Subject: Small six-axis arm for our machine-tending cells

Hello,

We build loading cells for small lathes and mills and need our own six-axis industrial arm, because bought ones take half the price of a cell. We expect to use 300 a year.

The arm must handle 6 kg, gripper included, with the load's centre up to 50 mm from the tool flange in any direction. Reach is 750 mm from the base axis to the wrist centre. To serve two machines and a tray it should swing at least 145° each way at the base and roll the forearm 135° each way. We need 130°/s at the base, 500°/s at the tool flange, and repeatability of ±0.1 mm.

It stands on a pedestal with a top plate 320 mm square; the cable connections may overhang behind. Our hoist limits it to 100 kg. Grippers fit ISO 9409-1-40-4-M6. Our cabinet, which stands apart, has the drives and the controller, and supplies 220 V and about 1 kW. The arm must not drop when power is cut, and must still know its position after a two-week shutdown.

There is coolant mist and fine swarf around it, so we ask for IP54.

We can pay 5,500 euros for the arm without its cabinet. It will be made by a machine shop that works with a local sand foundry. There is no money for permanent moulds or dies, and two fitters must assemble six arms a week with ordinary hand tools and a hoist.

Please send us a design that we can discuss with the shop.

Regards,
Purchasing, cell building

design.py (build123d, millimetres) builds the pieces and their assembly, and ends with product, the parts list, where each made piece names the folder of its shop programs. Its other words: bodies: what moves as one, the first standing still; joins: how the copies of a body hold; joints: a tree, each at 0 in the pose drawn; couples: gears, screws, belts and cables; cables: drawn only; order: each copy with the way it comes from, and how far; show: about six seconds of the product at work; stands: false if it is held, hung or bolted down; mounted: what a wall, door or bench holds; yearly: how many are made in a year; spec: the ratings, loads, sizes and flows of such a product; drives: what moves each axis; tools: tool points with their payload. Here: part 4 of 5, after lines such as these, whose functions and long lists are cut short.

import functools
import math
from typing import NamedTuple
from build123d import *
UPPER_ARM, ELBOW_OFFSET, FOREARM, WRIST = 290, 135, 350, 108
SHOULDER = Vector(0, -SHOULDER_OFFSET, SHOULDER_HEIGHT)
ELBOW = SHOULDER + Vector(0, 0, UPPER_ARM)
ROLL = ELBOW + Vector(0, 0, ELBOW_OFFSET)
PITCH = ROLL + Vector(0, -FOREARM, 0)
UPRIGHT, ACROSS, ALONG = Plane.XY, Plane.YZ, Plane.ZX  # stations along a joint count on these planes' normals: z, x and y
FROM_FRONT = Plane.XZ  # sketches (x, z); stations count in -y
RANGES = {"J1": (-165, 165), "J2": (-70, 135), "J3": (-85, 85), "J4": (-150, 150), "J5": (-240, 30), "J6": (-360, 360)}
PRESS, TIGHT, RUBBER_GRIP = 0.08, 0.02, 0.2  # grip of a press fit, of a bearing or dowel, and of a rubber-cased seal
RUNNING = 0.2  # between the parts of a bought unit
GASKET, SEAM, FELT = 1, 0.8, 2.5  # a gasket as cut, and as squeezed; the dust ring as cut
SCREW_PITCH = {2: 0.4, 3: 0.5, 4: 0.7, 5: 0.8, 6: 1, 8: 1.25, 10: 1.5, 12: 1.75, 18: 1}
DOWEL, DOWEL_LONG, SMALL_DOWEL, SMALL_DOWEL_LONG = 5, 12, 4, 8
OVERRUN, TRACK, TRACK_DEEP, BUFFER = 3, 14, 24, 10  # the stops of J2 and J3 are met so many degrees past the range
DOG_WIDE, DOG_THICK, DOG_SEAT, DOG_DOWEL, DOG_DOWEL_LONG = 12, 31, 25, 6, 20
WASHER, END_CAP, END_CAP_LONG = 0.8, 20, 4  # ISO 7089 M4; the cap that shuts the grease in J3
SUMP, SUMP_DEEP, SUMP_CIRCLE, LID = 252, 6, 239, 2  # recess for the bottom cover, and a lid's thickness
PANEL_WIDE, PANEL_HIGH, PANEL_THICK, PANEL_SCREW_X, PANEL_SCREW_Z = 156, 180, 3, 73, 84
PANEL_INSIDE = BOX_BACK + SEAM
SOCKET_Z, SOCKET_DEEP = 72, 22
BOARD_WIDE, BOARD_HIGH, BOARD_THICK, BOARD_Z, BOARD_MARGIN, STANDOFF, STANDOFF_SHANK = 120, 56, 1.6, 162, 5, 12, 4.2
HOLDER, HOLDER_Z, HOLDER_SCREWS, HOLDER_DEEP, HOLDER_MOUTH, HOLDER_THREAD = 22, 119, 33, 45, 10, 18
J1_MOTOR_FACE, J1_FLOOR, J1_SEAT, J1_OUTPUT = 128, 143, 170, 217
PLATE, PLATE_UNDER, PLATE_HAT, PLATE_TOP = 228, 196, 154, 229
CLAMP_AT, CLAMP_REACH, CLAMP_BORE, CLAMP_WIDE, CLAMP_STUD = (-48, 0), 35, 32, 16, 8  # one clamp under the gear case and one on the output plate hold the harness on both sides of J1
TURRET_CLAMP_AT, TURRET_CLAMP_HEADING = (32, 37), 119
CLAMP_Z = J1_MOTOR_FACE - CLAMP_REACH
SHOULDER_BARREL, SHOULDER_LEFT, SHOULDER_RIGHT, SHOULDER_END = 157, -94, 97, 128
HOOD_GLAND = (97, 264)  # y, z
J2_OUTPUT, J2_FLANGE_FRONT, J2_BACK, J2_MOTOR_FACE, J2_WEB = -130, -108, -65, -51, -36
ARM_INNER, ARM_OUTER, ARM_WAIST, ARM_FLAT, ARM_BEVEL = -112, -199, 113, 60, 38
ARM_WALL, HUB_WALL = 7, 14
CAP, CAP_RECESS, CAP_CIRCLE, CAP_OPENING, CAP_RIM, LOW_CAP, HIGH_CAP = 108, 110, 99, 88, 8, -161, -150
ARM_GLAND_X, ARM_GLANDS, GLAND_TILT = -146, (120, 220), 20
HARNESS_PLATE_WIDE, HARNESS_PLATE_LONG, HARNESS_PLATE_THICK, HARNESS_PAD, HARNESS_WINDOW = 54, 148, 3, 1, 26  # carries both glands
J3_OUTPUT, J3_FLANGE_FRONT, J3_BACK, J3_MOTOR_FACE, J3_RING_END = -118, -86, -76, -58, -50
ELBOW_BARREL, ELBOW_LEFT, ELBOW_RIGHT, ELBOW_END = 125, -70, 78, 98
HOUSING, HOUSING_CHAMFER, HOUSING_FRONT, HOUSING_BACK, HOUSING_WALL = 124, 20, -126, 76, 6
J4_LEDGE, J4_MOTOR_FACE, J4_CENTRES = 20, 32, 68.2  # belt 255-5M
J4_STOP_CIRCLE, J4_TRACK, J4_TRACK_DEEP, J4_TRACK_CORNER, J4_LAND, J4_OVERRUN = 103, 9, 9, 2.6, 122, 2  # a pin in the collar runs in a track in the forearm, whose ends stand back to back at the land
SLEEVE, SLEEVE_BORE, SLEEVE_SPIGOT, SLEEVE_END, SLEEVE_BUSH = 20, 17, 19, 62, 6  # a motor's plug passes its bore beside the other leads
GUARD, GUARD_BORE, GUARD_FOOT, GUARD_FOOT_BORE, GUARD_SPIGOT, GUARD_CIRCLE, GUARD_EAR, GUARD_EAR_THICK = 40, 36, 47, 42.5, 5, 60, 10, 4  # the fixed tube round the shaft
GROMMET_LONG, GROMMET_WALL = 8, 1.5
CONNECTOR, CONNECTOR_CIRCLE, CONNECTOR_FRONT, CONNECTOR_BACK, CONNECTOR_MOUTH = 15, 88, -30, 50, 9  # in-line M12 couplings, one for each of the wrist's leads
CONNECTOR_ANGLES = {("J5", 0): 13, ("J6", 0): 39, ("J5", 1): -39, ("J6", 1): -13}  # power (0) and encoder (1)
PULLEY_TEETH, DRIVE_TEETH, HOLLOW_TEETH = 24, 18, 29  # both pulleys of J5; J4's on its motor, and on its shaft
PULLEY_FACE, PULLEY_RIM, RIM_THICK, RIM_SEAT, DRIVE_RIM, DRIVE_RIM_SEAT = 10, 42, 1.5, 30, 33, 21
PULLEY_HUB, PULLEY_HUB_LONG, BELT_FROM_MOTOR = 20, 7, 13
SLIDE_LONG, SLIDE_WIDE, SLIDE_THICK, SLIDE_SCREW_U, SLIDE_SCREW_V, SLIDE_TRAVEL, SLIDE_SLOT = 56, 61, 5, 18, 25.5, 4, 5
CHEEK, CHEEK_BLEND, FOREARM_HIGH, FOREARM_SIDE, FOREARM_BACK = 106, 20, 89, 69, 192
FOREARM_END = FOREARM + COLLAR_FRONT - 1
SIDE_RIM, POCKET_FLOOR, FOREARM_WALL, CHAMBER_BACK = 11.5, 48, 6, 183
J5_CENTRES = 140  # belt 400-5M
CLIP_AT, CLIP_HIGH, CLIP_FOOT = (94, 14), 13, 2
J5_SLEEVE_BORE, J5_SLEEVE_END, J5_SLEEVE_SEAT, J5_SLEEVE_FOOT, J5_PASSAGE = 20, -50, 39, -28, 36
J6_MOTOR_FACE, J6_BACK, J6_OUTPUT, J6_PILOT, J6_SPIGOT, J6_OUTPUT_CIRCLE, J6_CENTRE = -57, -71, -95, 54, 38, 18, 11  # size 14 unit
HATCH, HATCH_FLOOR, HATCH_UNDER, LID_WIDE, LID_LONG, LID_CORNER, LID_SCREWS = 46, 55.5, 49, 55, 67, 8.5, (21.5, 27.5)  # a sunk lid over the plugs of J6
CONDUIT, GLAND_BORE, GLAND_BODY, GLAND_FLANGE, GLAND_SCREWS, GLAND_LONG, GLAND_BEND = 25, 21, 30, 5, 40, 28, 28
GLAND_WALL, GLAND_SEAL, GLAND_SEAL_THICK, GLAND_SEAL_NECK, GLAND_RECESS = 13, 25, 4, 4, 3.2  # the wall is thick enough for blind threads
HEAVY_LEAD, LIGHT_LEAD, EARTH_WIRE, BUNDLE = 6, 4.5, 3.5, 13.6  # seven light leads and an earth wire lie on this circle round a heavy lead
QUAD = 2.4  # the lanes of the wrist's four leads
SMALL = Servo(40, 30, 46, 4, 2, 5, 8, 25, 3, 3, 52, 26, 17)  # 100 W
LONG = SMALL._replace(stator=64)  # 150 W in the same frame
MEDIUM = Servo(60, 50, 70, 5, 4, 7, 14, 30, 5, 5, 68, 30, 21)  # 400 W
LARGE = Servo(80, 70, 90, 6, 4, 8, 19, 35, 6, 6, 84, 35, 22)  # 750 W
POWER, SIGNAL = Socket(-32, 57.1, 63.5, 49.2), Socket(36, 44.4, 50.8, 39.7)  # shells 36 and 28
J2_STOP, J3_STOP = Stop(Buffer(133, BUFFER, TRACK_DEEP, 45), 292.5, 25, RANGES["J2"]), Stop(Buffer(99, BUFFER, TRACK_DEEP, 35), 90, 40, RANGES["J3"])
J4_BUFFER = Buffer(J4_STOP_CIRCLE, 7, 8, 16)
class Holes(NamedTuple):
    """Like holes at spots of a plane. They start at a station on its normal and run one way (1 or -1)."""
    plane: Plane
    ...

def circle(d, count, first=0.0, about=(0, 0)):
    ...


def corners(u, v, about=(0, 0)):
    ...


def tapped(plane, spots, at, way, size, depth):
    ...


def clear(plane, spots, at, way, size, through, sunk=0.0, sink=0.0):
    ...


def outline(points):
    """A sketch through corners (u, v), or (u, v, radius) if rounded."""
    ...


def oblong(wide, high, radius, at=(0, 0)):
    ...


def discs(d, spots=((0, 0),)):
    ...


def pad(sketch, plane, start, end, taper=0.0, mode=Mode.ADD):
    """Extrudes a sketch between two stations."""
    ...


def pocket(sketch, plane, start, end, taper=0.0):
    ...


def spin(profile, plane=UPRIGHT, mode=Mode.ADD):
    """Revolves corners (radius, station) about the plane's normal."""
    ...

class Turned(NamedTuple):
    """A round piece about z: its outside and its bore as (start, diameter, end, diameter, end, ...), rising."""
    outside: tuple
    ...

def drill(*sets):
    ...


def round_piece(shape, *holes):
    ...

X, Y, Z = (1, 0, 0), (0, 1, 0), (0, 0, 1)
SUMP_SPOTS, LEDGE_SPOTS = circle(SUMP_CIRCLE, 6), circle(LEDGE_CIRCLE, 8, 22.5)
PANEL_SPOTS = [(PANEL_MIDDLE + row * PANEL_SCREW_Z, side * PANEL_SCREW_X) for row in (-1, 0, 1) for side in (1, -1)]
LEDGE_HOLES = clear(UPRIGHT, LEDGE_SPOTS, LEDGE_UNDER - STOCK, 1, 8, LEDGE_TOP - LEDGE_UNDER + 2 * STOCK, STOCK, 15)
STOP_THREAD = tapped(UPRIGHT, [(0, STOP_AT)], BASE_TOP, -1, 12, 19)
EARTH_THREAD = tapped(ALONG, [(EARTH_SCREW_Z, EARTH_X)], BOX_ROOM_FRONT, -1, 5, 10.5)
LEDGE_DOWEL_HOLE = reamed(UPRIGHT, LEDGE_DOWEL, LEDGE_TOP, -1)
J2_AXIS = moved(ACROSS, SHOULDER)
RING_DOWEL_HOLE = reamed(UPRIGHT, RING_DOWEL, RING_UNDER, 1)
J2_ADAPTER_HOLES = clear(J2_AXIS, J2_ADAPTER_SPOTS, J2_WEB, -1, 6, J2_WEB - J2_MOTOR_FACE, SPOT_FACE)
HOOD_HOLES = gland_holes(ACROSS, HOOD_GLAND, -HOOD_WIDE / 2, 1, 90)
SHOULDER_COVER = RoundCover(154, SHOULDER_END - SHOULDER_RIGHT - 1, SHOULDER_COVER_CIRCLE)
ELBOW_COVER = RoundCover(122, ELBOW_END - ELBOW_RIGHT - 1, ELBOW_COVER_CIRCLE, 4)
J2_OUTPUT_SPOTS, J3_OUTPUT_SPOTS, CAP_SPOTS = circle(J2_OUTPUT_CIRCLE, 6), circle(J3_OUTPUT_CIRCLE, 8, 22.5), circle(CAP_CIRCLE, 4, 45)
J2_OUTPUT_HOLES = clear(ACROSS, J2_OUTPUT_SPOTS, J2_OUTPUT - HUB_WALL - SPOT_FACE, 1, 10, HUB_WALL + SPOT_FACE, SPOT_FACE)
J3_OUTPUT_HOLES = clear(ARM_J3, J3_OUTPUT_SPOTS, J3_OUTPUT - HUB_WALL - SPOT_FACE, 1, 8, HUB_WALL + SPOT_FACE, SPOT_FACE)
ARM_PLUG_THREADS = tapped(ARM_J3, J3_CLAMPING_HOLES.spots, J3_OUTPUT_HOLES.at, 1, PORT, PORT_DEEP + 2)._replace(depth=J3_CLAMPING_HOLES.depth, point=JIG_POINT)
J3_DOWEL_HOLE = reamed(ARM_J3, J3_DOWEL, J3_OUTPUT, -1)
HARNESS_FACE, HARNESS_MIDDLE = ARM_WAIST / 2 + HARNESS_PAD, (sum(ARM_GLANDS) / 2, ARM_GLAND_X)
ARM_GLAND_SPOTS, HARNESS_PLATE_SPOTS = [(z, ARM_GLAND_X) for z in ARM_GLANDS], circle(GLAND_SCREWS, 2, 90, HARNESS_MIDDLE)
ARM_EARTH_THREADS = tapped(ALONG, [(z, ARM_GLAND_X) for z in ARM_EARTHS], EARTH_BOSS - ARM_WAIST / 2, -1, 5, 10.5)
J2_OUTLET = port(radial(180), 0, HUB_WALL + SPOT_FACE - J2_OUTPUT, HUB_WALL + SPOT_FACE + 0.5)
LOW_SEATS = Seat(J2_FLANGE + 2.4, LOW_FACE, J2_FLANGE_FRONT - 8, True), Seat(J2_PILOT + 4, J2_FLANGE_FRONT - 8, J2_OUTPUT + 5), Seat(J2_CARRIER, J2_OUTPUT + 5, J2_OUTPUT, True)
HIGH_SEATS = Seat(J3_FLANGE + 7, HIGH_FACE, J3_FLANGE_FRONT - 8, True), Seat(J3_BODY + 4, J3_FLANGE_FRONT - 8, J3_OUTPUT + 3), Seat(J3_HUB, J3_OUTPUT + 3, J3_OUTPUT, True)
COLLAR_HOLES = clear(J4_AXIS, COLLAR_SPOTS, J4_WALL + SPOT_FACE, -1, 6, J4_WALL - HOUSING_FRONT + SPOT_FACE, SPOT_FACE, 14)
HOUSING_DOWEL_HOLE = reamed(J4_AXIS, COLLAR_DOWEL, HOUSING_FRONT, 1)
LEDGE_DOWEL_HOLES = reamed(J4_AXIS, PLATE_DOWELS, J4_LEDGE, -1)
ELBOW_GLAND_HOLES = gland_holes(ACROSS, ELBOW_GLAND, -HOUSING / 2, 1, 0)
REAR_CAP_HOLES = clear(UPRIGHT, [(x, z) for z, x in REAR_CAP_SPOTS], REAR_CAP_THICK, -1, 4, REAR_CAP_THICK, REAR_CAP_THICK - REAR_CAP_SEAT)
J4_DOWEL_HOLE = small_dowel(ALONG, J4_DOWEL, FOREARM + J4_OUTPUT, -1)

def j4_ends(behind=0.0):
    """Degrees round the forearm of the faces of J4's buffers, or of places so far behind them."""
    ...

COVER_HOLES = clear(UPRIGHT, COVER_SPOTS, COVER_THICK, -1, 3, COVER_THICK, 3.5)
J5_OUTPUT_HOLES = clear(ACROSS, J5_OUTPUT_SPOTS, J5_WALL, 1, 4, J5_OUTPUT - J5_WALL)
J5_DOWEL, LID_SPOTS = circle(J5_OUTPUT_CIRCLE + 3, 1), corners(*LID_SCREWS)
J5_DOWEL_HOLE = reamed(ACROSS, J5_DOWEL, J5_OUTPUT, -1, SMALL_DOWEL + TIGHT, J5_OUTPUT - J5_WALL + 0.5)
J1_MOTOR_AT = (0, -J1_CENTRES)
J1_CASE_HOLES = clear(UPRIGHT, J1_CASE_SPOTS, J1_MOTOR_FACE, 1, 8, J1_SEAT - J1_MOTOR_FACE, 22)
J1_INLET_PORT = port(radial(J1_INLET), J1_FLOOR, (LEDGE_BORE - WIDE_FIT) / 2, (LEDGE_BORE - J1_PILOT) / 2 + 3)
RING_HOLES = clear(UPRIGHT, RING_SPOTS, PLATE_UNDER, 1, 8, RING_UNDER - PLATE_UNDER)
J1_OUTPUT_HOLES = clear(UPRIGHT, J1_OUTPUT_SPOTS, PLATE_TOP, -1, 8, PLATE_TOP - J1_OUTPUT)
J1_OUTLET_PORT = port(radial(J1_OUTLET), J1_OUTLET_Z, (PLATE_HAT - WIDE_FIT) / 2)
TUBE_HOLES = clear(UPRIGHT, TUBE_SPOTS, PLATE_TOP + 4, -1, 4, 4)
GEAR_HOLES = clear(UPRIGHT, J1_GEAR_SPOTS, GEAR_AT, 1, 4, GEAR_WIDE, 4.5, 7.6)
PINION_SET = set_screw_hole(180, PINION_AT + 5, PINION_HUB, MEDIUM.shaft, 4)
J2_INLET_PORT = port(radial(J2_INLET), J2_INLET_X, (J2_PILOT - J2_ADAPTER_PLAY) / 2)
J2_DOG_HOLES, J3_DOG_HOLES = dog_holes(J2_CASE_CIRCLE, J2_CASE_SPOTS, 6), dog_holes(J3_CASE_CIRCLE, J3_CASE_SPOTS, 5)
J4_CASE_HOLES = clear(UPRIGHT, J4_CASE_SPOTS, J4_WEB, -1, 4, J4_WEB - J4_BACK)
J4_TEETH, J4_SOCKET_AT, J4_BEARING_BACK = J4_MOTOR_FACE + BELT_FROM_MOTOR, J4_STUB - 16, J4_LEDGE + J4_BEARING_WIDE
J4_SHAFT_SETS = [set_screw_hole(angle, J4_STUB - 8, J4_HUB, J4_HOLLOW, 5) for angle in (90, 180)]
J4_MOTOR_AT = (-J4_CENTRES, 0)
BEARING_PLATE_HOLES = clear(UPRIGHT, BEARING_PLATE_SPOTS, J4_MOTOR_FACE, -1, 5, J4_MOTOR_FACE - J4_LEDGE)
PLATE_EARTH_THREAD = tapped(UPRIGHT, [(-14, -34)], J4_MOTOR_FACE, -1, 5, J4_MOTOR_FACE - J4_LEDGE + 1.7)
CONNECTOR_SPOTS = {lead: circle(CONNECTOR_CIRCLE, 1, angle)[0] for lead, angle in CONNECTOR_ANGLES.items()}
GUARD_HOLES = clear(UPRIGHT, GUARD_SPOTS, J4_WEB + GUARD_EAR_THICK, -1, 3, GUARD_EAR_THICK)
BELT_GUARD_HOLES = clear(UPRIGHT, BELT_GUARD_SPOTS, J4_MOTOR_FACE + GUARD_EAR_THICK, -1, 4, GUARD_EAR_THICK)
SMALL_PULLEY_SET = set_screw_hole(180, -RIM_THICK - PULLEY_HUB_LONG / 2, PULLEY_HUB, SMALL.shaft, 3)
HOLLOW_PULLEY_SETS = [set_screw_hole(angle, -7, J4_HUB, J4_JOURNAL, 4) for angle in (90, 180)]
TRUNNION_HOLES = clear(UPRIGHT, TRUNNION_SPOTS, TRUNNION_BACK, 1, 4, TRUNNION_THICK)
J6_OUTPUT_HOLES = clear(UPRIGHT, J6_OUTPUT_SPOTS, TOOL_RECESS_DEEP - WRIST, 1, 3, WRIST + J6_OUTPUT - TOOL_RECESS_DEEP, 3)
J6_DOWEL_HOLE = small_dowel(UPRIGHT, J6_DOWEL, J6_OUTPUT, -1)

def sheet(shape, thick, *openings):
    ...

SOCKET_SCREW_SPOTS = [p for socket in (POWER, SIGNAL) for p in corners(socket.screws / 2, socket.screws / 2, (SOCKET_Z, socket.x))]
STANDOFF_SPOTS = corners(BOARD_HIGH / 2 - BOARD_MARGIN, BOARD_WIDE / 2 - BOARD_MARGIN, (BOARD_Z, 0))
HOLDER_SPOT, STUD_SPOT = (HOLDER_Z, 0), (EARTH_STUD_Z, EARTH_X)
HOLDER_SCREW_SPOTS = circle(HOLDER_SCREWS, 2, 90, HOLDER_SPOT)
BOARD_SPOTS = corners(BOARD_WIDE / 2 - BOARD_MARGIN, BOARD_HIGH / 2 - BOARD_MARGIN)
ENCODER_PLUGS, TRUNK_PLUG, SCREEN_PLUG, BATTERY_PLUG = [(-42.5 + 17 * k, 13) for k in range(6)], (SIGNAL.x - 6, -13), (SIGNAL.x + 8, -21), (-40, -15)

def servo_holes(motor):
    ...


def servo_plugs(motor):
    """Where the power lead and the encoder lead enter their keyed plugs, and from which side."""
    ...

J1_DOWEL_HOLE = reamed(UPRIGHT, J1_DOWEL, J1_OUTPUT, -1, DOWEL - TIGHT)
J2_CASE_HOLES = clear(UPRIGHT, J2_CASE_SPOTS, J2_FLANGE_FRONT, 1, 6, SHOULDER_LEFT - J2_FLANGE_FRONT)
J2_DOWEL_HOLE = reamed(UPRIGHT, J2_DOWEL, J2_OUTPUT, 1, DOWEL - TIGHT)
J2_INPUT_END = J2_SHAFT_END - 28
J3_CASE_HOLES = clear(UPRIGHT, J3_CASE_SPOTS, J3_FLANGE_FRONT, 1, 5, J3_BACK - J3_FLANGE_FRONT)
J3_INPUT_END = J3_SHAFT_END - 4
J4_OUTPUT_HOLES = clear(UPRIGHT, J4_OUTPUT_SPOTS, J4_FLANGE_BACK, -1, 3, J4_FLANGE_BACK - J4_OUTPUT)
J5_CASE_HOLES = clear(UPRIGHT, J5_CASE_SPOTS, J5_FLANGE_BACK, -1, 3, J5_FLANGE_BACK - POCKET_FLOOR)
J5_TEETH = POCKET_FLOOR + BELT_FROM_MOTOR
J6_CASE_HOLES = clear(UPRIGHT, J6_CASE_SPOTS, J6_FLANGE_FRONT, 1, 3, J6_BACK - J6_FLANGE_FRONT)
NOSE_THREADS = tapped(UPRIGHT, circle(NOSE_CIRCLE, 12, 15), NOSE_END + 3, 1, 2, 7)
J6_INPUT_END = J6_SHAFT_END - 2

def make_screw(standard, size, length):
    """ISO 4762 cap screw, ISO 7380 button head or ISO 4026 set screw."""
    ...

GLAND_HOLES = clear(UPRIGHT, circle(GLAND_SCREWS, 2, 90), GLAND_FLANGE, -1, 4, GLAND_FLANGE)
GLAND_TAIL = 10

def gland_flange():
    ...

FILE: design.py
def make_elbow_gland():
    """Turns toward +x."""
    mouth = Plane((GLAND_BEND, 0, GLAND_FLANGE + GLAND_BEND), Y, X)
    with BuildPart() as part:
        gland_flange()
        with BuildSketch(UPRIGHT.offset(GLAND_FLANGE)):
            Circle(GLAND_BODY / 2 - 1.5)
            Circle(GLAND_BORE / 2, mode=Mode.SUBTRACT)
        revolve(axis=Axis((GLAND_BEND, 0, GLAND_FLANGE), Y), revolution_arc=90)
        spin(Turned((0, GLAND_BODY, GLAND_TAIL), (0, GLAND_BORE, 2, CONDUIT + 0.2, GLAND_TAIL), 0).profile(), mouth)
    return part.part


def make_cable_seal():
    """A gland's flange squeezes it by a fifth against its seat, so that it grips and seals each lead, and its neck lines the hole; the slits that take the leads are left off"""
    earth, *leads = circle(BUNDLE, 8)
    with BuildPart() as part:
        pad(discs(GLAND_SEAL + RUBBER_GRIP), UPRIGHT, 0, GLAND_SEAL_THICK)
        pad(discs(GLAND_BORE - RUNNING), UPRIGHT, 0, -GLAND_SEAL_NECK)
        for holes in (discs(HEAVY_LEAD), discs(LIGHT_LEAD, leads), discs(EARTH_WIRE, [earth])):
            pocket(holes, UPRIGHT, -GLAND_SEAL_NECK, GLAND_SEAL_THICK)
    return part.part


def make_grommet(bore, leads, long=GROMMET_LONG):
    """Grips two or four leads at the end of a sleeve, and a long one lines the rest of it; its slit is left off"""
    wide = LIGHT_LEAD + 2 * QUAD
    with BuildPart() as part:
        pad(discs(bore + RUBBER_GRIP), UPRIGHT, 0, long)
        pocket(oblong(wide, wide if leads == 4 else LIGHT_LEAD, LIGHT_LEAD / 2 - 0.05), UPRIGHT, 0, GROMMET_LONG)
        if long > GROMMET_LONG:
            pocket(discs(bore - 2 * GROMMET_WALL), UPRIGHT, GROMMET_LONG, long)
    return part.part


def socket_threads(socket):
    return tapped(UPRIGHT, corners(socket.screws / 2, socket.screws / 2), 0, -1, 4, 4.2)


def make_socket(socket):
    """Flange behind the plate, keyed shell through it."""
    screws = socket_threads(socket)
    with BuildPart() as part:
        pad(oblong(socket.flange, socket.flange, 4), UPRIGHT, 0, -screws.tapped)
        spin(Turned((-SOCKET_DEEP, socket.shell - 4, -4, socket.shell, 20), (-SOCKET_DEEP, 0, 4, socket.shell - 5, 20)).profile())
        pad(oblong(3, 3, 0, (socket.shell / 2 - 3, 0)), UPRIGHT, 4, 18)
        drill(screws)
    return part.part


CELL, CELL_LONG, CELL_FOOT, CAP_THREAD_LONG = 14.5, 50.5, 3 - HOLDER_DEEP, 7
HOLDER_THREADS = (tapped(UPRIGHT, circle(HOLDER_SCREWS, 2, 90), 0, -1, 4, 5.2),
                  Holes(UPRIGHT, [(0, 0)], HOLDER_MOUTH, -1, CELL + 0.5, HOLDER_MOUTH - CELL_FOOT, HOLDER_THREAD, CAP_THREAD_LONG + 1, point=180))


def make_battery_holder():
    """Flange behind the plate, mouth through it."""
    with BuildPart() as part:
        pad(oblong(HOLDER + 8, HOLDER_SCREWS + 11, 5), UPRIGHT, 0, -9)
        pad(discs(HOLDER), UPRIGHT, -HOLDER_DEEP, HOLDER_MOUTH)
        drill(*HOLDER_THREADS)
    return part.part


def make_battery_cap():
    """A coin undoes it; it is the contact for the cell's minus end."""
    start, top = HOLDER_MOUTH - CAP_THREAD_LONG, HOLDER_MOUTH + 4
    with BuildPart() as part:
        spin(Turned((start, HOLDER_THREAD, HOLDER_MOUTH, HOLDER, top), (start, CELL + 0.5, CELL_FOOT + CELL_LONG, 0, top), 0.4).profile())
        pocket(oblong(2.4, HOLDER - 6, 1), UPRIGHT, top, top - 2)
    return part.part


def make_cell():
    return round_piece(Turned((0, CELL, CELL_LONG - 1.2, 5.1, CELL_LONG), (), 0.4))


STANDOFF_THREAD = tapped(UPRIGHT, [(0, 0)], STANDOFF, -1, 3, 5.5)


def make_standoff():
    """Blind, so that the plate stays tight; the head that clinches it is left off"""
    return round_piece(Turned((0, STANDOFF_SHANK, STANDOFF), (), 0), STANDOFF_THREAD)


def make_earth_stud():
    return round_piece(Turned((0, 5, 12)))


def make_earth_nut():
    """ISO 7040 M5."""
    with BuildPart() as part:
        pad(outline(circle(8 / math.cos(math.pi / 6), 6)), UPRIGHT, 0, 4.7)
        pad(discs(7.5), UPRIGHT, 4.7, 6.2)
        pocket(discs(5), UPRIGHT, 0, 6.2)
    return part.part


def make_coupling():
    """Plug and socket are moulded on their leads, with a screw ring between them; they are drawn mated, as one piece"""
    middle = (CONNECTOR_FRONT + CONNECTOR_BACK) / 2
    return round_piece(Turned((CONNECTOR_FRONT, CONNECTOR_MOUTH, CONNECTOR_FRONT + 8, CONNECTOR, middle - 7, CONNECTOR - 0.5, middle + 7, CONNECTOR, CONNECTOR_BACK - 8, CONNECTOR_MOUTH, CONNECTOR_BACK), lead=1))


def make_harness_clamp():
    """Its stud points up from its shoulder, and its eye lies along x; its two halves are drawn shut, as one piece"""
    eye = [(0, -CLAMP_REACH)]
    with BuildPart() as part:
        pad(discs(CLAMP_BORE + 6, eye), ACROSS, -CLAMP_WIDE / 2, CLAMP_WIDE / 2)
        spin(Turned((-CLAMP_REACH, 12, 0, 6, CLAMP_STUD)).profile())
        pocket(discs(CLAMP_BORE, eye), ACROSS, -CLAMP_WIDE / 2, CLAMP_WIDE / 2)
    return part.part


def make_clamp_insert():
    """Fills a clamp, and is squeezed on to each of the eleven leads; the slits that take them are left off"""
    return sheet(discs(CLAMP_BORE + RUBBER_GRIP), CLAMP_WIDE, *(discs(lead_size(lead) - RUBBER_GRIP, [spot[:2]]) for lead, spot in LANES.items()))


LUG_THICK = 1


def make_earth_lug():
    """A toothed ring terminal."""
    with BuildPart() as part:
        pad(discs(10), UPRIGHT, 0, LUG_THICK)
        pad(oblong(10, 5, 1, (-8, 0)), UPRIGHT, 0, LUG_THICK)
        pad(oblong(6, 5, 1, (-10, 0)), UPRIGHT, 0, 5)
        pocket(discs(5.3), UPRIGHT, 0, LUG_THICK)
    return part.part


CLIP_HOLE = clear(UPRIGHT, [(0, 0)], CLIP_FOOT, -1, 4, CLIP_FOOT)


def make_cable_clip():
    """Its foot is screwed down at the origin; its eye stands beside it, along x."""
    with BuildPart() as part:
        pad(oblong(10, CLIP_AT[1] + 8, 2, (0, 1 - CLIP_AT[1] / 2)), UPRIGHT, 0, CLIP_FOOT)
        pad(oblong(3, CLIP_HIGH - 4, 0, (-CLIP_AT[1], CLIP_HIGH / 2 - 1)), ACROSS, -5, 5)
        pad(discs(13, [(-CLIP_AT[1], CLIP_HIGH)]), ACROSS, -5, 5)
        pocket(discs(10, [(-CLIP_AT[1], CLIP_HIGH)]), ACROSS, -5, 5)
        drill(CLIP_HOLE)
    return part.part


# ================================================================ where the pieces sit
def up(station):
    return Pos(0, 0, station)


def turn(angle):
    return Rot(0, 0, angle)


FLIP = Rot(180, 0, 0)
ON_J1, ON_J2, ON_J3 = Location(), J2_AXIS.location, Pos(ELBOW) * ACROSS.location
ON_J4, ON_J5, ON_J6 = Pos(ROLL) * ALONG.location, Pos(PITCH) * ACROSS.location, Pos(PITCH)
ON_ARM, ON_HOUSING, ON_FOREARM = Pos(SHOULDER), Pos(ELBOW), Pos(PITCH)
MESH = turn(-90)  # a tooth of the centre gear stands in a gap of the pinion
MOTORS = {"J1": (MEDIUM, Pos(*J1_MOTOR_AT, J1_MOTOR_FACE) * MESH, 90),  # the motor, its flange, and the turn of its plugs
          "J2": (LARGE, ON_J2 * up(J2_MOTOR_FACE) * FLIP, 0),
          "J3": (MEDIUM, ON_J3 * up(J3_MOTOR_FACE) * FLIP, 180),
          "J4": (LONG, ON_J4 * Pos(*J4_MOTOR_AT, J4_MOTOR_FACE), 90),
          "J5": (SMALL, ON_J5 * Pos(J5_CENTRES, 0, POCKET_FLOOR), 0),
          "J6": (SMALL, ON_J6 * up(J6_MOTOR_FACE) * turn(90) * FLIP, -90)}
FLANGE = {joint: place for joint, (_, place, _) in MOTORS.items()}
PULLEYS = FLANGE["J4"] * up(BELT_FROM_MOTOR), FLANGE["J5"] * up(BELT_FROM_MOTOR), ON_J5 * up(J5_TEETH + PULLEY_FACE) * FLIP
HOLLOW_PULLEY_AT = ON_J4 * up(J4_TEETH)  # of each belt's two pulleys one has no outer rim, so that the belt slides on
BELTS = {"J4": (DRIVE_TEETH, HOLLOW_TEETH, J4_CENTRES), "J5": (PULLEY_TEETH, PULLEY_TEETH, J5_CENTRES)}
SQUEEZED = up(-(SEAM + GASKET) / 2)  # a gasket under its cover
BOTTOM_COVER_AT, PANEL_AT = up(SUMP_DEEP - SEAM) * FLIP, ALONG.offset(PANEL_INSIDE).location
SHOULDER_COVER_AT, ELBOW_COVER_AT = ON_J2 * up(SHOULDER_RIGHT + SEAM), ON_J3 * up(ELBOW_RIGHT + SEAM)
REAR_CAP_AT = ON_HOUSING * Plane((0, HOUSING_BACK + SEAM, 0), (-1, 0, 0), Y).location
FOREARM_COVERS = [ON_FOREARM * Plane((side * (FOREARM_SIDE + SEAM), 0, 0), Y, (side, 0, 0)).location for side in (1, -1)]
HUB_CAPS = ON_J2 * up(LOW_CAP - SEAM) * FLIP, ON_J3 * up(HIGH_CAP - SEAM) * FLIP
WRIST_LID_AT, HARNESS_PLATE_AT = ON_J6 * up(HATCH_FLOOR + SEAM), ON_ARM * ALONG.offset(HARNESS_FACE + SEAM).location
DOGS = ON_J2 * up(J2_FLANGE_FRONT) * turn(J2_STOP.angle), ON_J3 * up(J3_FLANGE_FRONT) * turn(J3_STOP.angle)
DOG_DOWELS = [frame * dowel.places(DOG_DOWEL_LONG / 2)[0] for frame, (_, dowel) in zip(DOGS, (J2_DOG_HOLES, J3_DOG_HOLES))]
J2_BUFFERS, J3_BUFFERS = ([frame * up(wide.floor - TRACK_DEEP) * turn(angle) for angle in (stop.ends(stop.buffer.long)[0], stop.ends()[1])]
                          for frame, stop, (wide, *_) in ((ON_J2, J2_STOP, LOW_SEATS), (ON_J3, J3_STOP, HIGH_SEATS)))
J4_BUFFERS = [ON_J4 * up(FOREARM_END - FOREARM - J4_TRACK_DEEP) * turn(angle) for angle in (j4_ends(J4_BUFFER.long)[0], j4_ends()[1])]
STRAIGHT_GLANDS = HOOD_HOLES[0].places()[0], ON_HOUSING * ELBOW_GLAND_HOLES[0].places()[0] * turn(90)
ELBOW_GLANDS = [HARNESS_PLATE_AT * Pos(*spot, HARNESS_PLATE_THICK) * turn(angle) for spot, angle in zip(ARM_GLAND_SPOTS, (180 + GLAND_TILT, -GLAND_TILT))]
SOCKETS = [PANEL_AT * Pos(SOCKET_Z, socket.x, -SEAM) for socket in (POWER, SIGNAL)]
STANDOFFS = [PANEL_AT * Pos(*spot, PANEL_THICK) * FLIP for spot in STANDOFF_SPOTS]
BOARD_AT = Pos(0, PANEL_INSIDE + PANEL_THICK - STANDOFF, BOARD_Z) * FROM_FRONT.location
HOLDER_AT = PANEL_AT * Pos(*HOLDER_SPOT, -SEAM)
LUGS = [PANEL_AT * Pos(*STUD_SPOT) * FLIP * turn(90), EARTH_THREAD.places()[0],  # on the connector plate's stud, on the base, twice in the upper arm, and on the bearing plate
        *(ON_ARM * place * turn(angle) for place, angle in zip(ARM_EARTH_THREADS.places(), (135, -45))), ON_J4 * PLATE_EARTH_THREAD.places()[0]]
CLAMPS = Pos(*CLAMP_AT, J1_MOTOR_FACE), Pos(*TURRET_CLAMP_AT, PLATE_TOP) * turn(TURRET_CLAMP_HEADING) * FLIP
CLIP_PLACE = ON_J5 * Pos(*CLIP_AT, -POCKET_FLOOR) * Rot(0, 180, 0)
DOWELS = [frame * place for frame, holes in ((ON_J1, RING_DOWEL_HOLE), (ON_J2, J2_DOWEL_HOLE), (ON_ARM, J3_DOWEL_HOLE), (ON_HOUSING, HOUSING_DOWEL_HOLE), (ON_J1, J1_DOWEL_HOLE),
                                             (ON_J1, LEDGE_DOWEL_HOLE), (ON_HOUSING, LEDGE_DOWEL_HOLES)) for place in holes.places(DOWEL_LONG / 2)]
SMALL_DOWELS = [ON_FOREARM * holes.places(SMALL_DOWEL_LONG / 2)[0] for holes in (J4_DOWEL_HOLE, J5_DOWEL_HOLE, J6_DOWEL_HOLE)]


def motors(size, plugs=False):
    return [place * turn(angle if plugs else 0) for motor, place, angle in MOTORS.values() if motor is size]


# ================================================================ screws: kind, the body that carries them, and their seats
def seated(frames, *sets):
    frames = [frames] if isinstance(frames, Location) else frames
    return [frame * place for frame in frames for holes in sets for place in holes.places(holes.sunk)]


def on_top(frames, spots, station):
    return seated(frames, Holes(UPRIGHT, spots, station, -1, 0, 0))


def motor_screws(joint):
    return seated(FLANGE[joint], servo_holes(MOTORS[joint][0]))


def beside_dog(frame, case_holes, stop):
    """A reducer's screws but for the two that hold its dog."""
    middle = circle(stop.buffer.circle, 1, stop.angle)[0]
    return seated(frame, case_holes._replace(spots=sorted(case_holes.spots, key=lambda spot: math.dist(spot, middle))[2:]))


def end_screw(frame, station):
    return [frame * up(station) * FLIP]


SLIDE_SPOTS = corners(SLIDE_SCREW_U, SLIDE_SCREW_V)
WASHERS = on_top([FLANGE["J4"], FLANGE["J5"]], SLIDE_SPOTS, SLIDE_THICK)
# Cap screws are of class 12.9. Every screw goes in with medium thread locker, which also seals the threads that run through a wall; it is not drawn
FASTENINGS = {
    "ledge": ("Screw M8x35", "base", seated(ON_J1, LEDGE_HOLES)),
    "bottom cover": ("Button screw M4x10", "base", on_top(BOTTOM_COVER_AT, SUMP_SPOTS, LID)),
    "connector plate": ("Button screw M5x12", "base", on_top(PANEL_AT, PANEL_SPOTS, PANEL_THICK)),
    "sockets": ("Button screw M4x8", "base", on_top(PANEL_AT, SOCKET_SCREW_SPOTS + HOLDER_SCREW_SPOTS, PANEL_THICK)),
    "board": ("Button screw M3x6", "base", on_top(BOARD_AT, BOARD_SPOTS, BOARD_THICK)),
    "earth": ("Earth screw M5x10", "base", [LUGS[1] * up(LUG_THICK)]),
    "stop": ("Stop screw M12x16", "base", seated(ON_J1, STOP_THREAD)),
    "J1 case": ("Screw M8x35", "base", seated(ON_J1, J1_CASE_HOLES)),
    "J1 motor": ("Screw M5x16", "base", motor_screws("J1")),
    "J1 inlet": ("Grease plug M8x10", "base", seated(ON_J1, J1_INLET_PORT)),
    "pinion": ("Set screw M4x5", "J1 rotor", seated(FLANGE["J1"] * up(-J1_MOTOR_FACE), PINION_SET)),
    "centre gear": ("Screw M4x16", "J1 input", seated(MESH, GEAR_HOLES)),
    "J1 output": ("Screw M8x25", "turret", seated(ON_J1, J1_OUTPUT_HOLES)),
    "ring": ("Screw M8x30", "turret", seated(ON_J1, RING_HOLES)),
    "cable tube": ("Screw M4x10", "turret", seated(ON_J1, TUBE_HOLES)),
    "J1 outlet": ("Grease plug M8x10", "turret", seated(ON_J1, J1_OUTLET_PORT)),
    "J2 inlet": ("Grease plug M8x10", "turret", seated(ON_J2, J2_INLET_PORT)),
    "J2 adapter": ("Screw M6x25", "turret", seated(ON_J1, J2_ADAPTER_HOLES)),
    "J2 motor": ("Screw M6x20", "turret", motor_screws("J2")),
    "J2 case": ("Screw M6x25", "turret", beside_dog(ON_J2, J2_CASE_HOLES, J2_STOP)),
    "J2 dog": ("Screw M6x50", "turret", seated(DOGS[0], J2_DOG_HOLES[0])),
    "shoulder cover": ("Screw M4x16", "turret", seated(SHOULDER_COVER_AT, SHOULDER_COVER.holes())),
    "hood gland": ("Screw M4x12", "turret", seated(STRAIGHT_GLANDS[0], GLAND_HOLES)),
    "J2 input": ("Screw M6x40", "J2 rotor", end_screw(ON_J2, J2_INPUT_END)),
    "J2 output": ("Screw M10x30", "upper arm", seated(ON_ARM, J2_OUTPUT_HOLES)),
    "J3 output": ("Screw M8x25", "upper arm", seated(ON_ARM, J3_OUTPUT_HOLES)),
    "hub caps": ("Button screw M4x10", "upper arm", on_top(HUB_CAPS, CAP_SPOTS, LID)),
    "J2 outlet": ("Grease plug M8x10", "upper arm", seated(ON_ARM, J2_OUTLET)),
    "arm plugs": ("Grease plug M8x10", "upper arm", seated(ON_ARM, ARM_PLUG_THREADS)),
    "arm earth": ("Earth screw M5x10", "upper arm", [lug * up(LUG_THICK) for lug in LUGS[2:4]]),
    "harness plate": ("Button screw M4x10", "upper arm", on_top(HARNESS_PLATE_AT, HARNESS_PLATE_SPOTS, HARNESS_PLATE_THICK)),
    "arm glands": ("Screw M4x16", "upper arm", seated(ELBOW_GLANDS, GLAND_HOLES)),
    "J3 input": ("Screw M5x12", "J3 rotor", end_screw(ON_J3, J3_INPUT_END)),
    "J3 motor": ("Screw M5x16", "elbow", motor_screws("J3")),
    "J3 case": ("Screw M5x25", "elbow", beside_dog(ON_J3, J3_CASE_HOLES, J3_STOP)),
    "J3 dog": ("Screw M5x50", "elbow", seated(DOGS[1], J3_DOG_HOLES[0])),
    "elbow cover": ("Screw M4x16", "elbow", seated(ELBOW_COVER_AT, ELBOW_COVER.holes())),
    "elbow gland": ("Screw M4x12", "elbow", seated(STRAIGHT_GLANDS[1], GLAND_HOLES)),
    "rear cap": ("Screw M4x16", "elbow", seated(REAR_CAP_AT, REAR_CAP_HOLES)),

    "collar": ("Screw M6x20", "elbow", seated(ON_HOUSING, COLLAR_HOLES)),
    "J4 case": ("Screw M4x20", "elbow", seated(ON_J4, J4_CASE_HOLES)),
    "bearing plate": ("Screw M5x20", "elbow", seated(ON_J4, BEARING_PLATE_HOLES)),
    "shaft guard": ("Screw M3x10", "elbow", seated(ON_J4, GUARD_HOLES)),
    "belt guard": ("Screw M4x12", "elbow", seated(ON_J4, BELT_GUARD_HOLES)),
    "elbow earth": ("Earth screw M5x10", "elbow", [LUGS[4] * up(LUG_THICK)]),
    "J4 motor": ("Screw M4x10", "elbow", motor_screws("J4")),
    "J4 slide": ("Screw M4x12", "elbow", on_top(FLANGE["J4"], SLIDE_SPOTS, SLIDE_THICK + WASHER)),
    "J4 motor pulley": ("Set screw M3x6", "J4 rotor", seated(PULLEYS[0], SMALL_PULLEY_SET)),
    "J4 shaft": ("Set screw M5x5", "J4 input", seated(ON_J4, *J4_SHAFT_SETS)),
    "J4 pulley": ("Set screw M4x5", "J4 input", seated(HOLLOW_PULLEY_AT, *HOLLOW_PULLEY_SETS)),
    "J4 output": ("Screw M3x25", "forearm", seated(ON_J4, J4_OUTPUT_HOLES)),
    "J5 case": ("Screw M3x16", "forearm", seated(ON_J5, J5_CASE_HOLES)),
    "trunnion": ("Button screw M4x10", "forearm", seated(ON_J5, TRUNNION_HOLES)),
    "clip": ("Screw M4x10", "forearm", seated(CLIP_PLACE, CLIP_HOLE)),
    "J5 motor": ("Screw M4x10", "forearm", motor_screws("J5")),
    "J5 slide": ("Screw M4x12", "forearm", on_top(FLANGE["J5"], SLIDE_SPOTS, SLIDE_THICK + WASHER)),
    "forearm covers": ("Screw M3x12", "forearm", seated(FOREARM_COVERS, COVER_HOLES)),
    "J5 motor pulley": ("Set screw M3x6", "J5 rotor", seated(PULLEYS[1], SMALL_PULLEY_SET)),
    "J5 pulley": ("Set screw M3x6", "J5 input", seated(PULLEYS[2], SMALL_PULLEY_SET)),
    "J5 output": ("Screw M4x12", "wrist", seated(ON_FOREARM, J5_OUTPUT_HOLES)),
    "J6 motor": ("Screw M4x12", "wrist", motor_screws("J6")),
    "J6 case": ("Screw M3x16", "wrist", seated(ON_J6, J6_CASE_HOLES)),
    "wrist lid": ("Button screw M3x8", "wrist", on_top(WRIST_LID_AT, LID_SPOTS, LID)),
    "nose": ("Screw M2x6", "wrist", seated(ON_J6, NOSE_THREADS)),
    "J6 input": ("Screw M3x8", "J6 rotor", end_screw(ON_J6, J6_INPUT_END)),
    "tool flange": ("Screw M3x10", "flange", seated(ON_J6, J6_OUTPUT_HOLES))}
SCREWS = [(use, kind, body, place) for use, (kind, body, places) in FASTENINGS.items() for place in places]
SCREW_NAMES = [f"{kind}-{sum(other[1] == kind for other in SCREWS[:k + 1])}" for k, (_, kind, _, _) in enumerate(SCREWS)]
STANDARDS = {"Screw": "ISO4762", "Stop": "ISO4762", "Button": "ISO7380", "Earth": "ISO7380", "Set": "ISO4026", "Grease": "ISO4026"}


def screw_size(kind):
    return (STANDARDS[kind.split()[0]], *map(int, kind.split(" M")[1].split("x")))


def screws(kind):
    screw = make_screw(*screw_size(kind))
    return [place * screw for _, its_kind, _, place in SCREWS if its_kind == kind]


TRUNK_LEAD, DRAIN_WIRE, CELL_WIRE = 7, 2, 1.4
BEND, PAIR_BEND = 3.1, 16.5  # a lead's least radius in diameters, and the radius of leads that lie side by side in a bend
PASSAGE_RUN, RISER = 80, 134  # the encoder leads' height in the passage, and where they drop from the board
SLACK_OUT, SLACK_LOW = 85, 23  # the loop in the base that lets the connector plate come off
TWIST_TOP, TWIST_DOWN = 372, 50  # the loop in the turret, and how far before its clamp it comes down; 470 mm and more between the clamps share the twist of J1
J2_PASS = (-30, 48, 262), 100  # past the clamp the leads of J2 turn here, and run so far into their plugs
COIL_START, COIL_INNER, COIL_OUTER = -60, -56, -68  # the angle at which the coil round J5 begins, and x of its ends
TURN_BEND, TURN_LOW, TURN_SIDE, TURN_BACK, TURN_LEVEL = 21, -73, 42, 87, 73  # the slack turn of the wrist's leads behind the belt guard; with it, 440 mm and more share the twist of J4


def run(body, radius, *points):
    """Straight lengths joined by arcs, as (body, point, heading)."""
    points = [Vector(p) for p in points]
    way = [(body, points[0], (points[1] - points[0]).normalized())]
    for before, corner, after in zip(points, points[1:], points[2:]):
        u, v = (corner - before).normalized(), (after - corner).normalized()
        lead = radius * math.tan(math.radians(u.get_angle(v)) / 2)
        way += [(body, corner - u * lead, u), (body, corner + v * lead, v)]
    way.append((body, points[-1], (points[-1] - points[-2]).normalized()))
    return way[:1] + [stop for last, stop in zip(way, way[1:]) if (stop[1] - last[1]).length > 1]


def lane(way, offset):
    """The same way, beside it by an offset that is carried along without twist."""
    offset, beside, last = Vector(offset), [], way[0][2]
    for body, point, heading in way:
        if last.cross(heading).length > 1e-6:
            offset = offset.rotate(Axis((0, 0, 0), last.cross(heading)), last.get_angle(heading))
        beside.append((body, point + offset, heading))
        last = heading
    return beside


def backward(way):
    return [(body, point, -heading) for body, point, heading in reversed(way)]


def at(frame, *point):
    return (frame * Pos(*point)).position


def toward(frame, *way):
    return at(frame, *way) - frame.position


def plug(joint, which):
    """Where a motor's power lead (0) or encoder lead (1) ends, and the side it comes from."""
    motor, place, angle = MOTORS[joint]
    point, side = servo_plugs(motor)[which]
    return at(place * turn(angle), *point), toward(place * turn(angle), *side)


def into(joint, which, body, radius, reach, *points):
    point, side = plug(joint, which)
    return run(body, radius, *points, point + side * reach, point)


def loop(first, second, *points):
    """The free length of conduit between two glands, long enough for the joint's whole range."""
    way = run(first, 3 * CONDUIT, *points)
    free = max(range(1, len(way)), key=lambda k: (way[k][1] - way[k - 1][1]).length)
    return way[:free] + [(second, *stop[1:]) for stop in way[free:]]


def mouth(gland, reach):
    """A gland's mouth, and a point straight out of it."""
    point, heading = ((GLAND_BEND + GLAND_TAIL, 0, GLAND_FLANGE + GLAND_BEND), X) if gland in ELBOW_GLANDS else ((0, 0, GLAND_LONG), Z)
    return [at(gland, *point), at(gland, *point) + toward(gland, *heading) * reach]


def lead_size(lead):
    return EARTH_WIRE if lead == "earth" else HEAVY_LEAD if lead[1] == 0 and MOTORS[lead[0]][0].frame > SMALL.frame else LIGHT_LEAD


def in_clamp(clamp, along):
    return at(clamp, along, 0, -CLAMP_REACH)


def twist():
    """The middle of the bundle: up from the tube of J1, over a loop in the turret, and through the clamp on the output plate."""
    low = in_clamp(CLAMPS[1], -TWIST_DOWN)
    return run("turret", GLAND_BEND, (0, 0, TWIST_TOP - GLAND_BEND), (0, 0, TWIST_TOP), (low.X, low.Y, TWIST_TOP), low, in_clamp(CLAMPS[1], CLAMP_WIDE / 2))


def bundle():
    """On from there, through both conduits and the upper arm, into the elbow housing."""
    (low, high), knee, inside = ELBOW_GLANDS, GLAND_FLANGE + GLAND_BEND, -ARM_WALL - GLAND_BEND - 8
    start, heading = TWIST_WAY[-1][1:]
    return (TWIST_WAY + run("turret", GLAND_BEND, start, start + heading * (HOOD_GLAND[0] - start.Y) / heading.Y, SHOULDER_LOOP[0][1])[1:] + SHOULDER_LOOP[1:-1]
            + run("upper arm", GLAND_BEND, SHOULDER_LOOP[-1][1], at(low, 0, 0, knee), at(low, 0, 0, inside), at(high, 0, 0, inside), at(high, 0, 0, knee), ELBOW_LOOP[0][1]) + ELBOW_LOOP[1:-1]
            + run("elbow", 0, ELBOW_LOOP[-1][1], at(STRAIGHT_GLANDS[1], 0, 0, -HOUSING_WALL)))


def slack_turn():
    """The middle of the wrist's leads: out of the bell mouth, down behind the belt guard, and up its right side."""
    return run("elbow", TURN_BEND, *(at(ON_J4, *p) for p in ((0, 0, SLEEVE_END), (0, 0, TURN_BACK), (TURN_LOW, 0, TURN_LEVEL + 2), (TURN_LOW, TURN_SIDE, TURN_LEVEL), (0, TURN_SIDE, TURN_LEVEL))))


def wrist_bundle():
    """From the grommet in the sleeve of J4 to the left of the forearm."""
    front = CHAMBER_BACK - PAIR_BEND
    return run("forearm", PAIR_BEND, PITCH + (0, CHAMBER_BACK + GROMMET_LONG, 0), PITCH + (0, front, 0), PITCH + (-PAIR_BEND - 2, front, 0))


def coil():
    """The middle of J6's two leads, from their clip to the sleeve of J5. They lie round the axis like a clock spring, whose radius goes from 38 to 23 over the range, so that they bend and don't twist."""
    tight = BEND * LIGHT_LEAD
    eye = math.hypot(tight, PAIR_BEND)  # from the axis to the centre of the turn that leads in to it
    inward = 180 - math.degrees(math.acos(tight / eye))
    end, steps = inward - 630, 10

    def stop(about, radius, angle, x):
        (u, v), = circle(2 * radius, 1, angle, about)
        return "forearm", at(ON_J5, u, v, x), toward(ON_J5, *circle(2, 1, angle - 90)[0], 0)
    return (run("forearm", 0, *(at(CLIP_PLACE, side * 5, -CLIP_AT[1], CLIP_HIGH) for side in (-1, 1)))
            + [stop((0, 0), eye + tight, COIL_START + (end - COIL_START) * k / steps, COIL_INNER + (COIL_OUTER - COIL_INNER) * k / steps) for k in range(steps + 1)]
            + [stop(circle(2 * eye, 1, end)[0], tight, end - inward / 2, COIL_OUTER)]
            + run("forearm", PAIR_BEND, *(at(ON_J5, u, 0, x) for u, x in ((-PAIR_BEND, COIL_OUTER), (0, COIL_OUTER), (0, COIL_OUTER + PAIR_BEND)))))


def cable_seal(gland):
    """Turned so that its holes meet the leads."""
    point = min((stop[1] for stop in lane(BUNDLE_WAY, LANES["earth"])), key=lambda p: (p - gland.position).length)
    local = Plane(gland).to_local_coords(point)
    return gland * turn(math.degrees(math.atan2(local.Y, local.X)))


def clamp_insert(clamp, way):
    """Turned likewise; the earth wire's hole tells how."""
    middle = in_clamp(clamp, 0)
    (_, point, heading), (_, beside, _) = min(zip(way, lane(way, LANES["earth"])), key=lambda stops: (stops[0][1] - middle).length)
    return Plane(middle, beside - point, heading * (1 if way is TWIST_WAY else -1)).location * turn(-math.degrees(math.atan2(*LANES["earth"][1::-1]))) * up(-CLAMP_WIDE / 2)


def from_socket(pins):
    """Where cores leave their group of contacts in the power socket."""
    pin = at(SOCKETS[0], *SOCKET_PINS[pins], -SOCKET_DEEP)
    return run("base", 0, pin, pin - (0, 8, 0))


def through_clamp(lead):
    return backward(lane(backward(SLACK_WAY), LANES[lead]))


def wrist_lead(joint, which):
    """From its coupling on the bearing plate, round the slack turn, forward through the sleeve of J4, to its motor."""
    radius, (end, _), angle = BEND * LIGHT_LEAD, plug(joint, which), CONNECTOR_ANGLES[joint, which]
    across, high = (1 if joint == "J6" else -1), (1 if which else -1)
    way = lane(slack_turn(), (across * QUAD, 0, high * QUAD))
    start, coupling = way[-1][1] - ROLL, CONNECTOR_SPOTS[joint, which]
    arc = [(start.X / math.cos(math.radians(15)), step) for step in (75, 45, 15) if step > angle + 30]
    level = start.Y + QUAD * (1 - across)  # the leads of J5 pass over those of J6
    way += run("elbow", TURN_BEND - QUAD, way[-1][1], *(at(ON_J4, *circle(2 * r, 1, step)[0], start.Y if step > 45 else level) for r, step in arc), at(ON_J4, *coupling, level), at(ON_J4, *coupling, CONNECTOR_BACK))[1:]
    way = backward(way) + lane(wrist_bundle(), (across * QUAD, 0, high * QUAD))
    entry = way[-1][1]
    if joint == "J5":
        return way + into(joint, which, "forearm", radius, entry.Y - end.Y, entry)[1:]
    x, column = -POCKET_FLOOR - CLIP_HIGH, -SMALL.frame / 2 - 3
    way += run("forearm", radius, entry, (x, entry.Y, entry.Z), (x, entry.Y - radius, entry.Z))[1:]
    way += [("forearm", PITCH + (x - high * QUAD / 2 ** 0.5, J5_CENTRES - 15, high * QUAD / 2 ** 0.5), -Vector(Y))] + lane(coil(), (-high * QUAD, 0, 0))
    y = way[-1][1].Y
    return way + into(joint, which, "wrist", radius, end.X - column, (J5_SLEEVE_END + GROMMET_LONG, y, PITCH.Z), (column, y, PITCH.Z))


def motor_lead(joint, which):
    """A power lead (0) from its socket, or an encoder lead (1) from the board, to its motor: its diameter, and one way, or two if a coupling parts it."""
    d = lead_size((joint, which))
    radius, number, (end, _) = BEND * d, TERMINALS[joint][which], plug(joint, which)
    if which == 0:
        way = from_socket(number)
    else:
        header = at(BOARD_AT, *ENCODER_PLUGS[number], BOARD_THICK)
        way = run("base", radius, header, (header.X, RISER, header.Z), (header.X, RISER, PASSAGE_RUN), (header.X, RISER - radius, PASSAGE_RUN))
    if joint == "J1":
        reach = 30 + 12 * which
        return d, way + into(joint, which, "base", radius, reach, (SLACK_OUT / 2, 55, SLACK_LOW + 12 * which), (SLACK_OUT + 10, 10, SLACK_LOW + 12 * which))
    way += through_clamp((joint, which))
    if joint == "J2":
        way += lane(TWIST_WAY, LANES[joint, which])
        (corner, reach), (start, heading) = J2_PASS, way[-1][1:]
        return d, way + into(joint, which, "turret", radius, reach - 8 * which, start, start + heading * (20 - 4 * which), Vector(corner) + Vector(6, -6, 0) * which)[1:]
    way += lane(BUNDLE_WAY, LANES[joint, which])
    entry, (x, front) = way[-1][1], ELBOW_TURNS[joint, which]
    corner = entry, (x, entry.Y, entry.Z)
    if joint == "J3":
        return d, way + into(joint, which, "elbow", radius, end.X - x, *corner, (x, entry.Y, ROLL.Z - GUARD))[1:]
    y = ELBOW.Y + front
    if joint == "J4":
        return d, way + into(joint, which, "elbow", radius, J4_PLUG_REACH[which], *corner, (x, y, entry.Z), *((side * J4_LOOP_SIDE[which], y + J4_LOOP_BACK * (side > 0), ROLL.Z - J4_LOOP_LOW) for side in (-1, 1)))[1:]
    end = at(ON_J4, *CONNECTOR_SPOTS[joint, which], CONNECTOR_FRONT)
    return d, way + run("elbow", radius, *corner, (x, y, entry.Z), (end.X, y, end.Z), end)[1:], wrist_lead(joint, which)


def earth_wires():
    """From the power socket to the base and to the upper arm, and on from there to the bearing plate."""
    radius, (_, base, arm_out, arm_in, plate) = BEND * EARTH_WIRE, [at(lug, -10, 0, 5) for lug in LUGS]
    way = lane(BUNDLE_WAY, LANES["earth"])
    inside = [k for k, (body, point, _) in enumerate(way) if body == "upper arm" and point.Y < SHOULDER.Y + ARM_WAIST / 2 and point.Z < ELBOW.Z]
    low, high, entry, pin = way[inside[0]][1], way[inside[-1]][1], way[-1][1], from_socket("base")[0][1]
    deep, back, (x, z) = arm_in.Y + radius + 2, plate.Y + radius + 2, EARTH_PASS
    return [run("base", radius, base, base + (0, 16, 0), (pin.X, base.Y + 16, PASSAGE_RUN + 4), (pin.X, SLACK_OUT, PASSAGE_RUN + 4), (pin.X, SLACK_OUT, pin.Z), pin),
            from_socket("arm") + through_clamp("earth") + way[:inside[0]] + run("upper arm", radius, low, (low.X, deep + 20, low.Z), (arm_in.X, deep, arm_in.Z), arm_in),
            run("upper arm", radius, arm_out, (arm_out.X, deep, arm_out.Z), (high.X, deep + 20, high.Z), high) + way[inside[-1] + 1:]
            + run("elbow", radius, entry, (EARTH_TURN, entry.Y, entry.Z), ELBOW + (x, 0, z), (x, back, ELBOW.Z + z), (plate.X, back, plate.Z), plate)[1:]]


def hairpin(d, start, end, y):
    """A lead that leaves the connector plate forward, and comes back to it."""
    return d, run("base", BEND * d, start, (start.X, y, start.Z), (end.X, y, end.Z), end)


def harness():
    """Every lead as (finish, diameter, way)."""
    cell_tags = [at(HOLDER_AT, 5 * side, 5 * side, -HOLDER_DEEP) for side in (-1, 1)]
    cell_pins = [at(BOARD_AT, BATTERY_PLUG[0] + side, BATTERY_PLUG[1], BOARD_THICK) for side in (-1, 1)]
    return [*((finish, d, way) for joint in MOTORS for which, finish in enumerate(("orange rubber", "green rubber")) for d, *ways in [motor_lead(joint, which)] for way in ways),
            ("grey rubber", *hairpin(TRUNK_LEAD, at(BOARD_AT, *TRUNK_PLUG, BOARD_THICK), at(SOCKETS[1], 0, 0, -SOCKET_DEEP), RISER + 11)),
            ("yellow rubber", *hairpin(DRAIN_WIRE, at(BOARD_AT, *SCREEN_PLUG, BOARD_THICK), at(SOCKETS[1], 6, 14, -SOCKET_DEEP), RISER + 20)),
            ("yellow rubber", *hairpin(EARTH_WIRE, at(LUGS[0], -10, 0, 5), from_socket("plate")[0][1], RISER + 20)), *(("yellow rubber", EARTH_WIRE, way) for way in earth_wires()),
            *((finish, *hairpin(CELL_WIRE, tag, header, RISER + 5)) for finish, tag, header in zip(("red rubber", "black rubber"), cell_tags, cell_pins)),
            *(("black plastic", CONDUIT, way) for way in (SHOULDER_LOOP, ELBOW_LOOP))]


SHOULDER_LOOP = loop("turret", "upper arm", *mouth(STRAIGHT_GLANDS[0], 20), (-205, 140, 235), (-375, 0, 145), *reversed(mouth(ELBOW_GLANDS[0], 15)))
ELBOW_LOOP = loop("upper arm", "elbow", *mouth(ELBOW_GLANDS[1], 110), *reversed(mouth(STRAIGHT_GLANDS[1], 150)))
SLACK_WAY = run("base", GLAND_BEND, (-35, 65, 65), (-55, 30, SLACK_LOW), (-SLACK_OUT, 0, SLACK_LOW), (-SLACK_OUT, 0, CLAMP_Z), (0, 0, CLAMP_Z), (0, 0, CLAMP_Z + GLAND_BEND))
TWIST_WAY = twist()
BUNDLE_WAY = bundle()
RING_ORDER = [("J6", 0), ("J4", 1), ("J4", 0), ("J3", 1), "earth", ("J5", 0), ("J6", 1), ("J5", 1)]
LANES = {("J2", 0): (-4.2, -10.2, 0), ("J2", 1): (3.9, -9.5, 0), ("J3", 0): (0, 0, 0), **{lead: (u, v, 0) for lead, (u, v) in zip(RING_ORDER, circle(BUNDLE, 8, 90))}}
SOCKET_PINS = {**dict(enumerate(circle(24, 6))), "plate": (0, -20), "base": (-10, -18), "arm": (18, 10)}
TERMINALS = dict(zip(MOTORS, ((2, 2), (1, 3), (4, 1), (3, 0), (5, 4), (0, 5))))  # a motor's pins in the power socket, and its plug on the board
# In the elbow housing each lead turns at this x, into its clip on the shaft guard. Those of J4 and the wrist loop forward to this y, so that their plugs come out behind the bearing plate.
ELBOW_ENTRIES = {lead: lane(BUNDLE_WAY, offset)[-1][1] for lead, offset in LANES.items()}
ELBOW_TURNS = {("J3", 0): (-24.5, 0), ("J3", 1): (-31, 0), ("J4", 0): (-28, -90), ("J4", 1): (-24, -100), ("J5", 0): (-10, -82), ("J5", 1): (5, -89), ("J6", 0): (-19, -96), ("J6", 1): (15, -104)}
J4_LOOP_SIDE, J4_LOOP_BACK, J4_LOOP_LOW, J4_PLUG_REACH, EARTH_TURN, EARTH_PASS = (27, 32), 14, 31, (15, 21), -35, (-47, 93)


# ================================================================ the product's lists
def rounded(vector, digits=3):
    return [round(v, digits) + 0.0 for v in vector]


def copies(*names):
    """A name without a number means its first copy."""
    return [name if name[-1].isdigit() and "-" in name[-3:] or name[0] == "@" else f"{name}-1" for name in names]


def servo(joint, *parts):
    motor = MOTORS[joint][0]
    number = [j for j in MOTORS if MOTORS[j][0] is motor].index(joint) + 1
    return [f"{SERVOS[motor][0]} {part}-{number}" for part in parts or ("stator", "brake", "encoder", "rotor")]


def threads(*sets, male=False):
    return [{"male": male, "d": h.thread, "pitch": SCREW_PITCH[h.thread], "from": rounded(a.position), "to": rounded(b.position)} for h in sets for a, b in zip(h.places(), h.places(h.tapped))]


def bought(name, material, finish, grams, *tapped_holes, male=False):
    return {"bought": name, "material": material, "finish": finish, "grams": round(grams), **({"threads": threads(*tapped_holes, male=male)} if tapped_holes else {})}


def put(way, travel, *names):
    return {"put": copies(*names), "from": rounded(way), "travel": travel}


def first(*names):
    return {"put": copies(*names)}


def group(name, *steps):
    return {"group": name, "steps": list(steps)}


def fasten(*uses, access=None):
    """One step for each way that these screws come from, through an access hole if they have one."""
    steps = {}
    for name, (use, kind, _, place) in zip(SCREW_NAMES, SCREWS):
        if use in uses:
            way = tuple(rounded(toward(place, *Z), 6))
            steps.setdefault((use, way), {"put": [], "from": list(way), "travel": screw_size(kind)[2] + 4 + (math.ceil(access.depth) if access else 0)})["put"].append(name)
    return [step for use in uses for (its_use, _), step in steps.items() if its_use == use]


def rimmed(pulley, rim, place):
    return group(pulley, first(pulley), put(toward(place, *Z), 5, rim))


def belt_motor(joint, number, out, *pulley_steps):
    return group(f"{joint} motor", first(*servo(joint)), put(out, 30, f"Motor slide-{number}"), *fasten(f"{joint} motor"), *pulley_steps, *fasten(f"{joint} motor pulley"))


def belt(joint, out, washers):
    """An endless belt is hooked round the pulley with two rims, and slid on to the other while the slide is loose; "wound" is the nearest word"""
    return {"put": copies(f"{joint} belt"), "in_place": "wound"}, put(out, 5, *washers), *fasten(f"{joint} slide")


def hinge(name, on, moves, point, axis):
    return {"name": name, "type": "hinge", "on": on, "moves": moves, "at": rounded(point), "axis": list(axis), **({"range": list(RANGES[name])} if name in RANGES else {})}


def reduces(follows, drive, ratio, *between):
    return {"follows": follows, "drive": drive, "ratio": ratio, "between": copies(*between), "unit": True}


LEFT, RIGHT, FRONT, BACK, BELOW, ABOVE = (-1, 0, 0), X, (0, -1, 0), Y, (0, 0, -1), Z
GREEN, IRON, CAST, BAR, STEEL, RUBBER = "#74c63f paint", "cast iron", "aluminium A356", "aluminium 6061-T6", "steel C45", "rubber NBR"
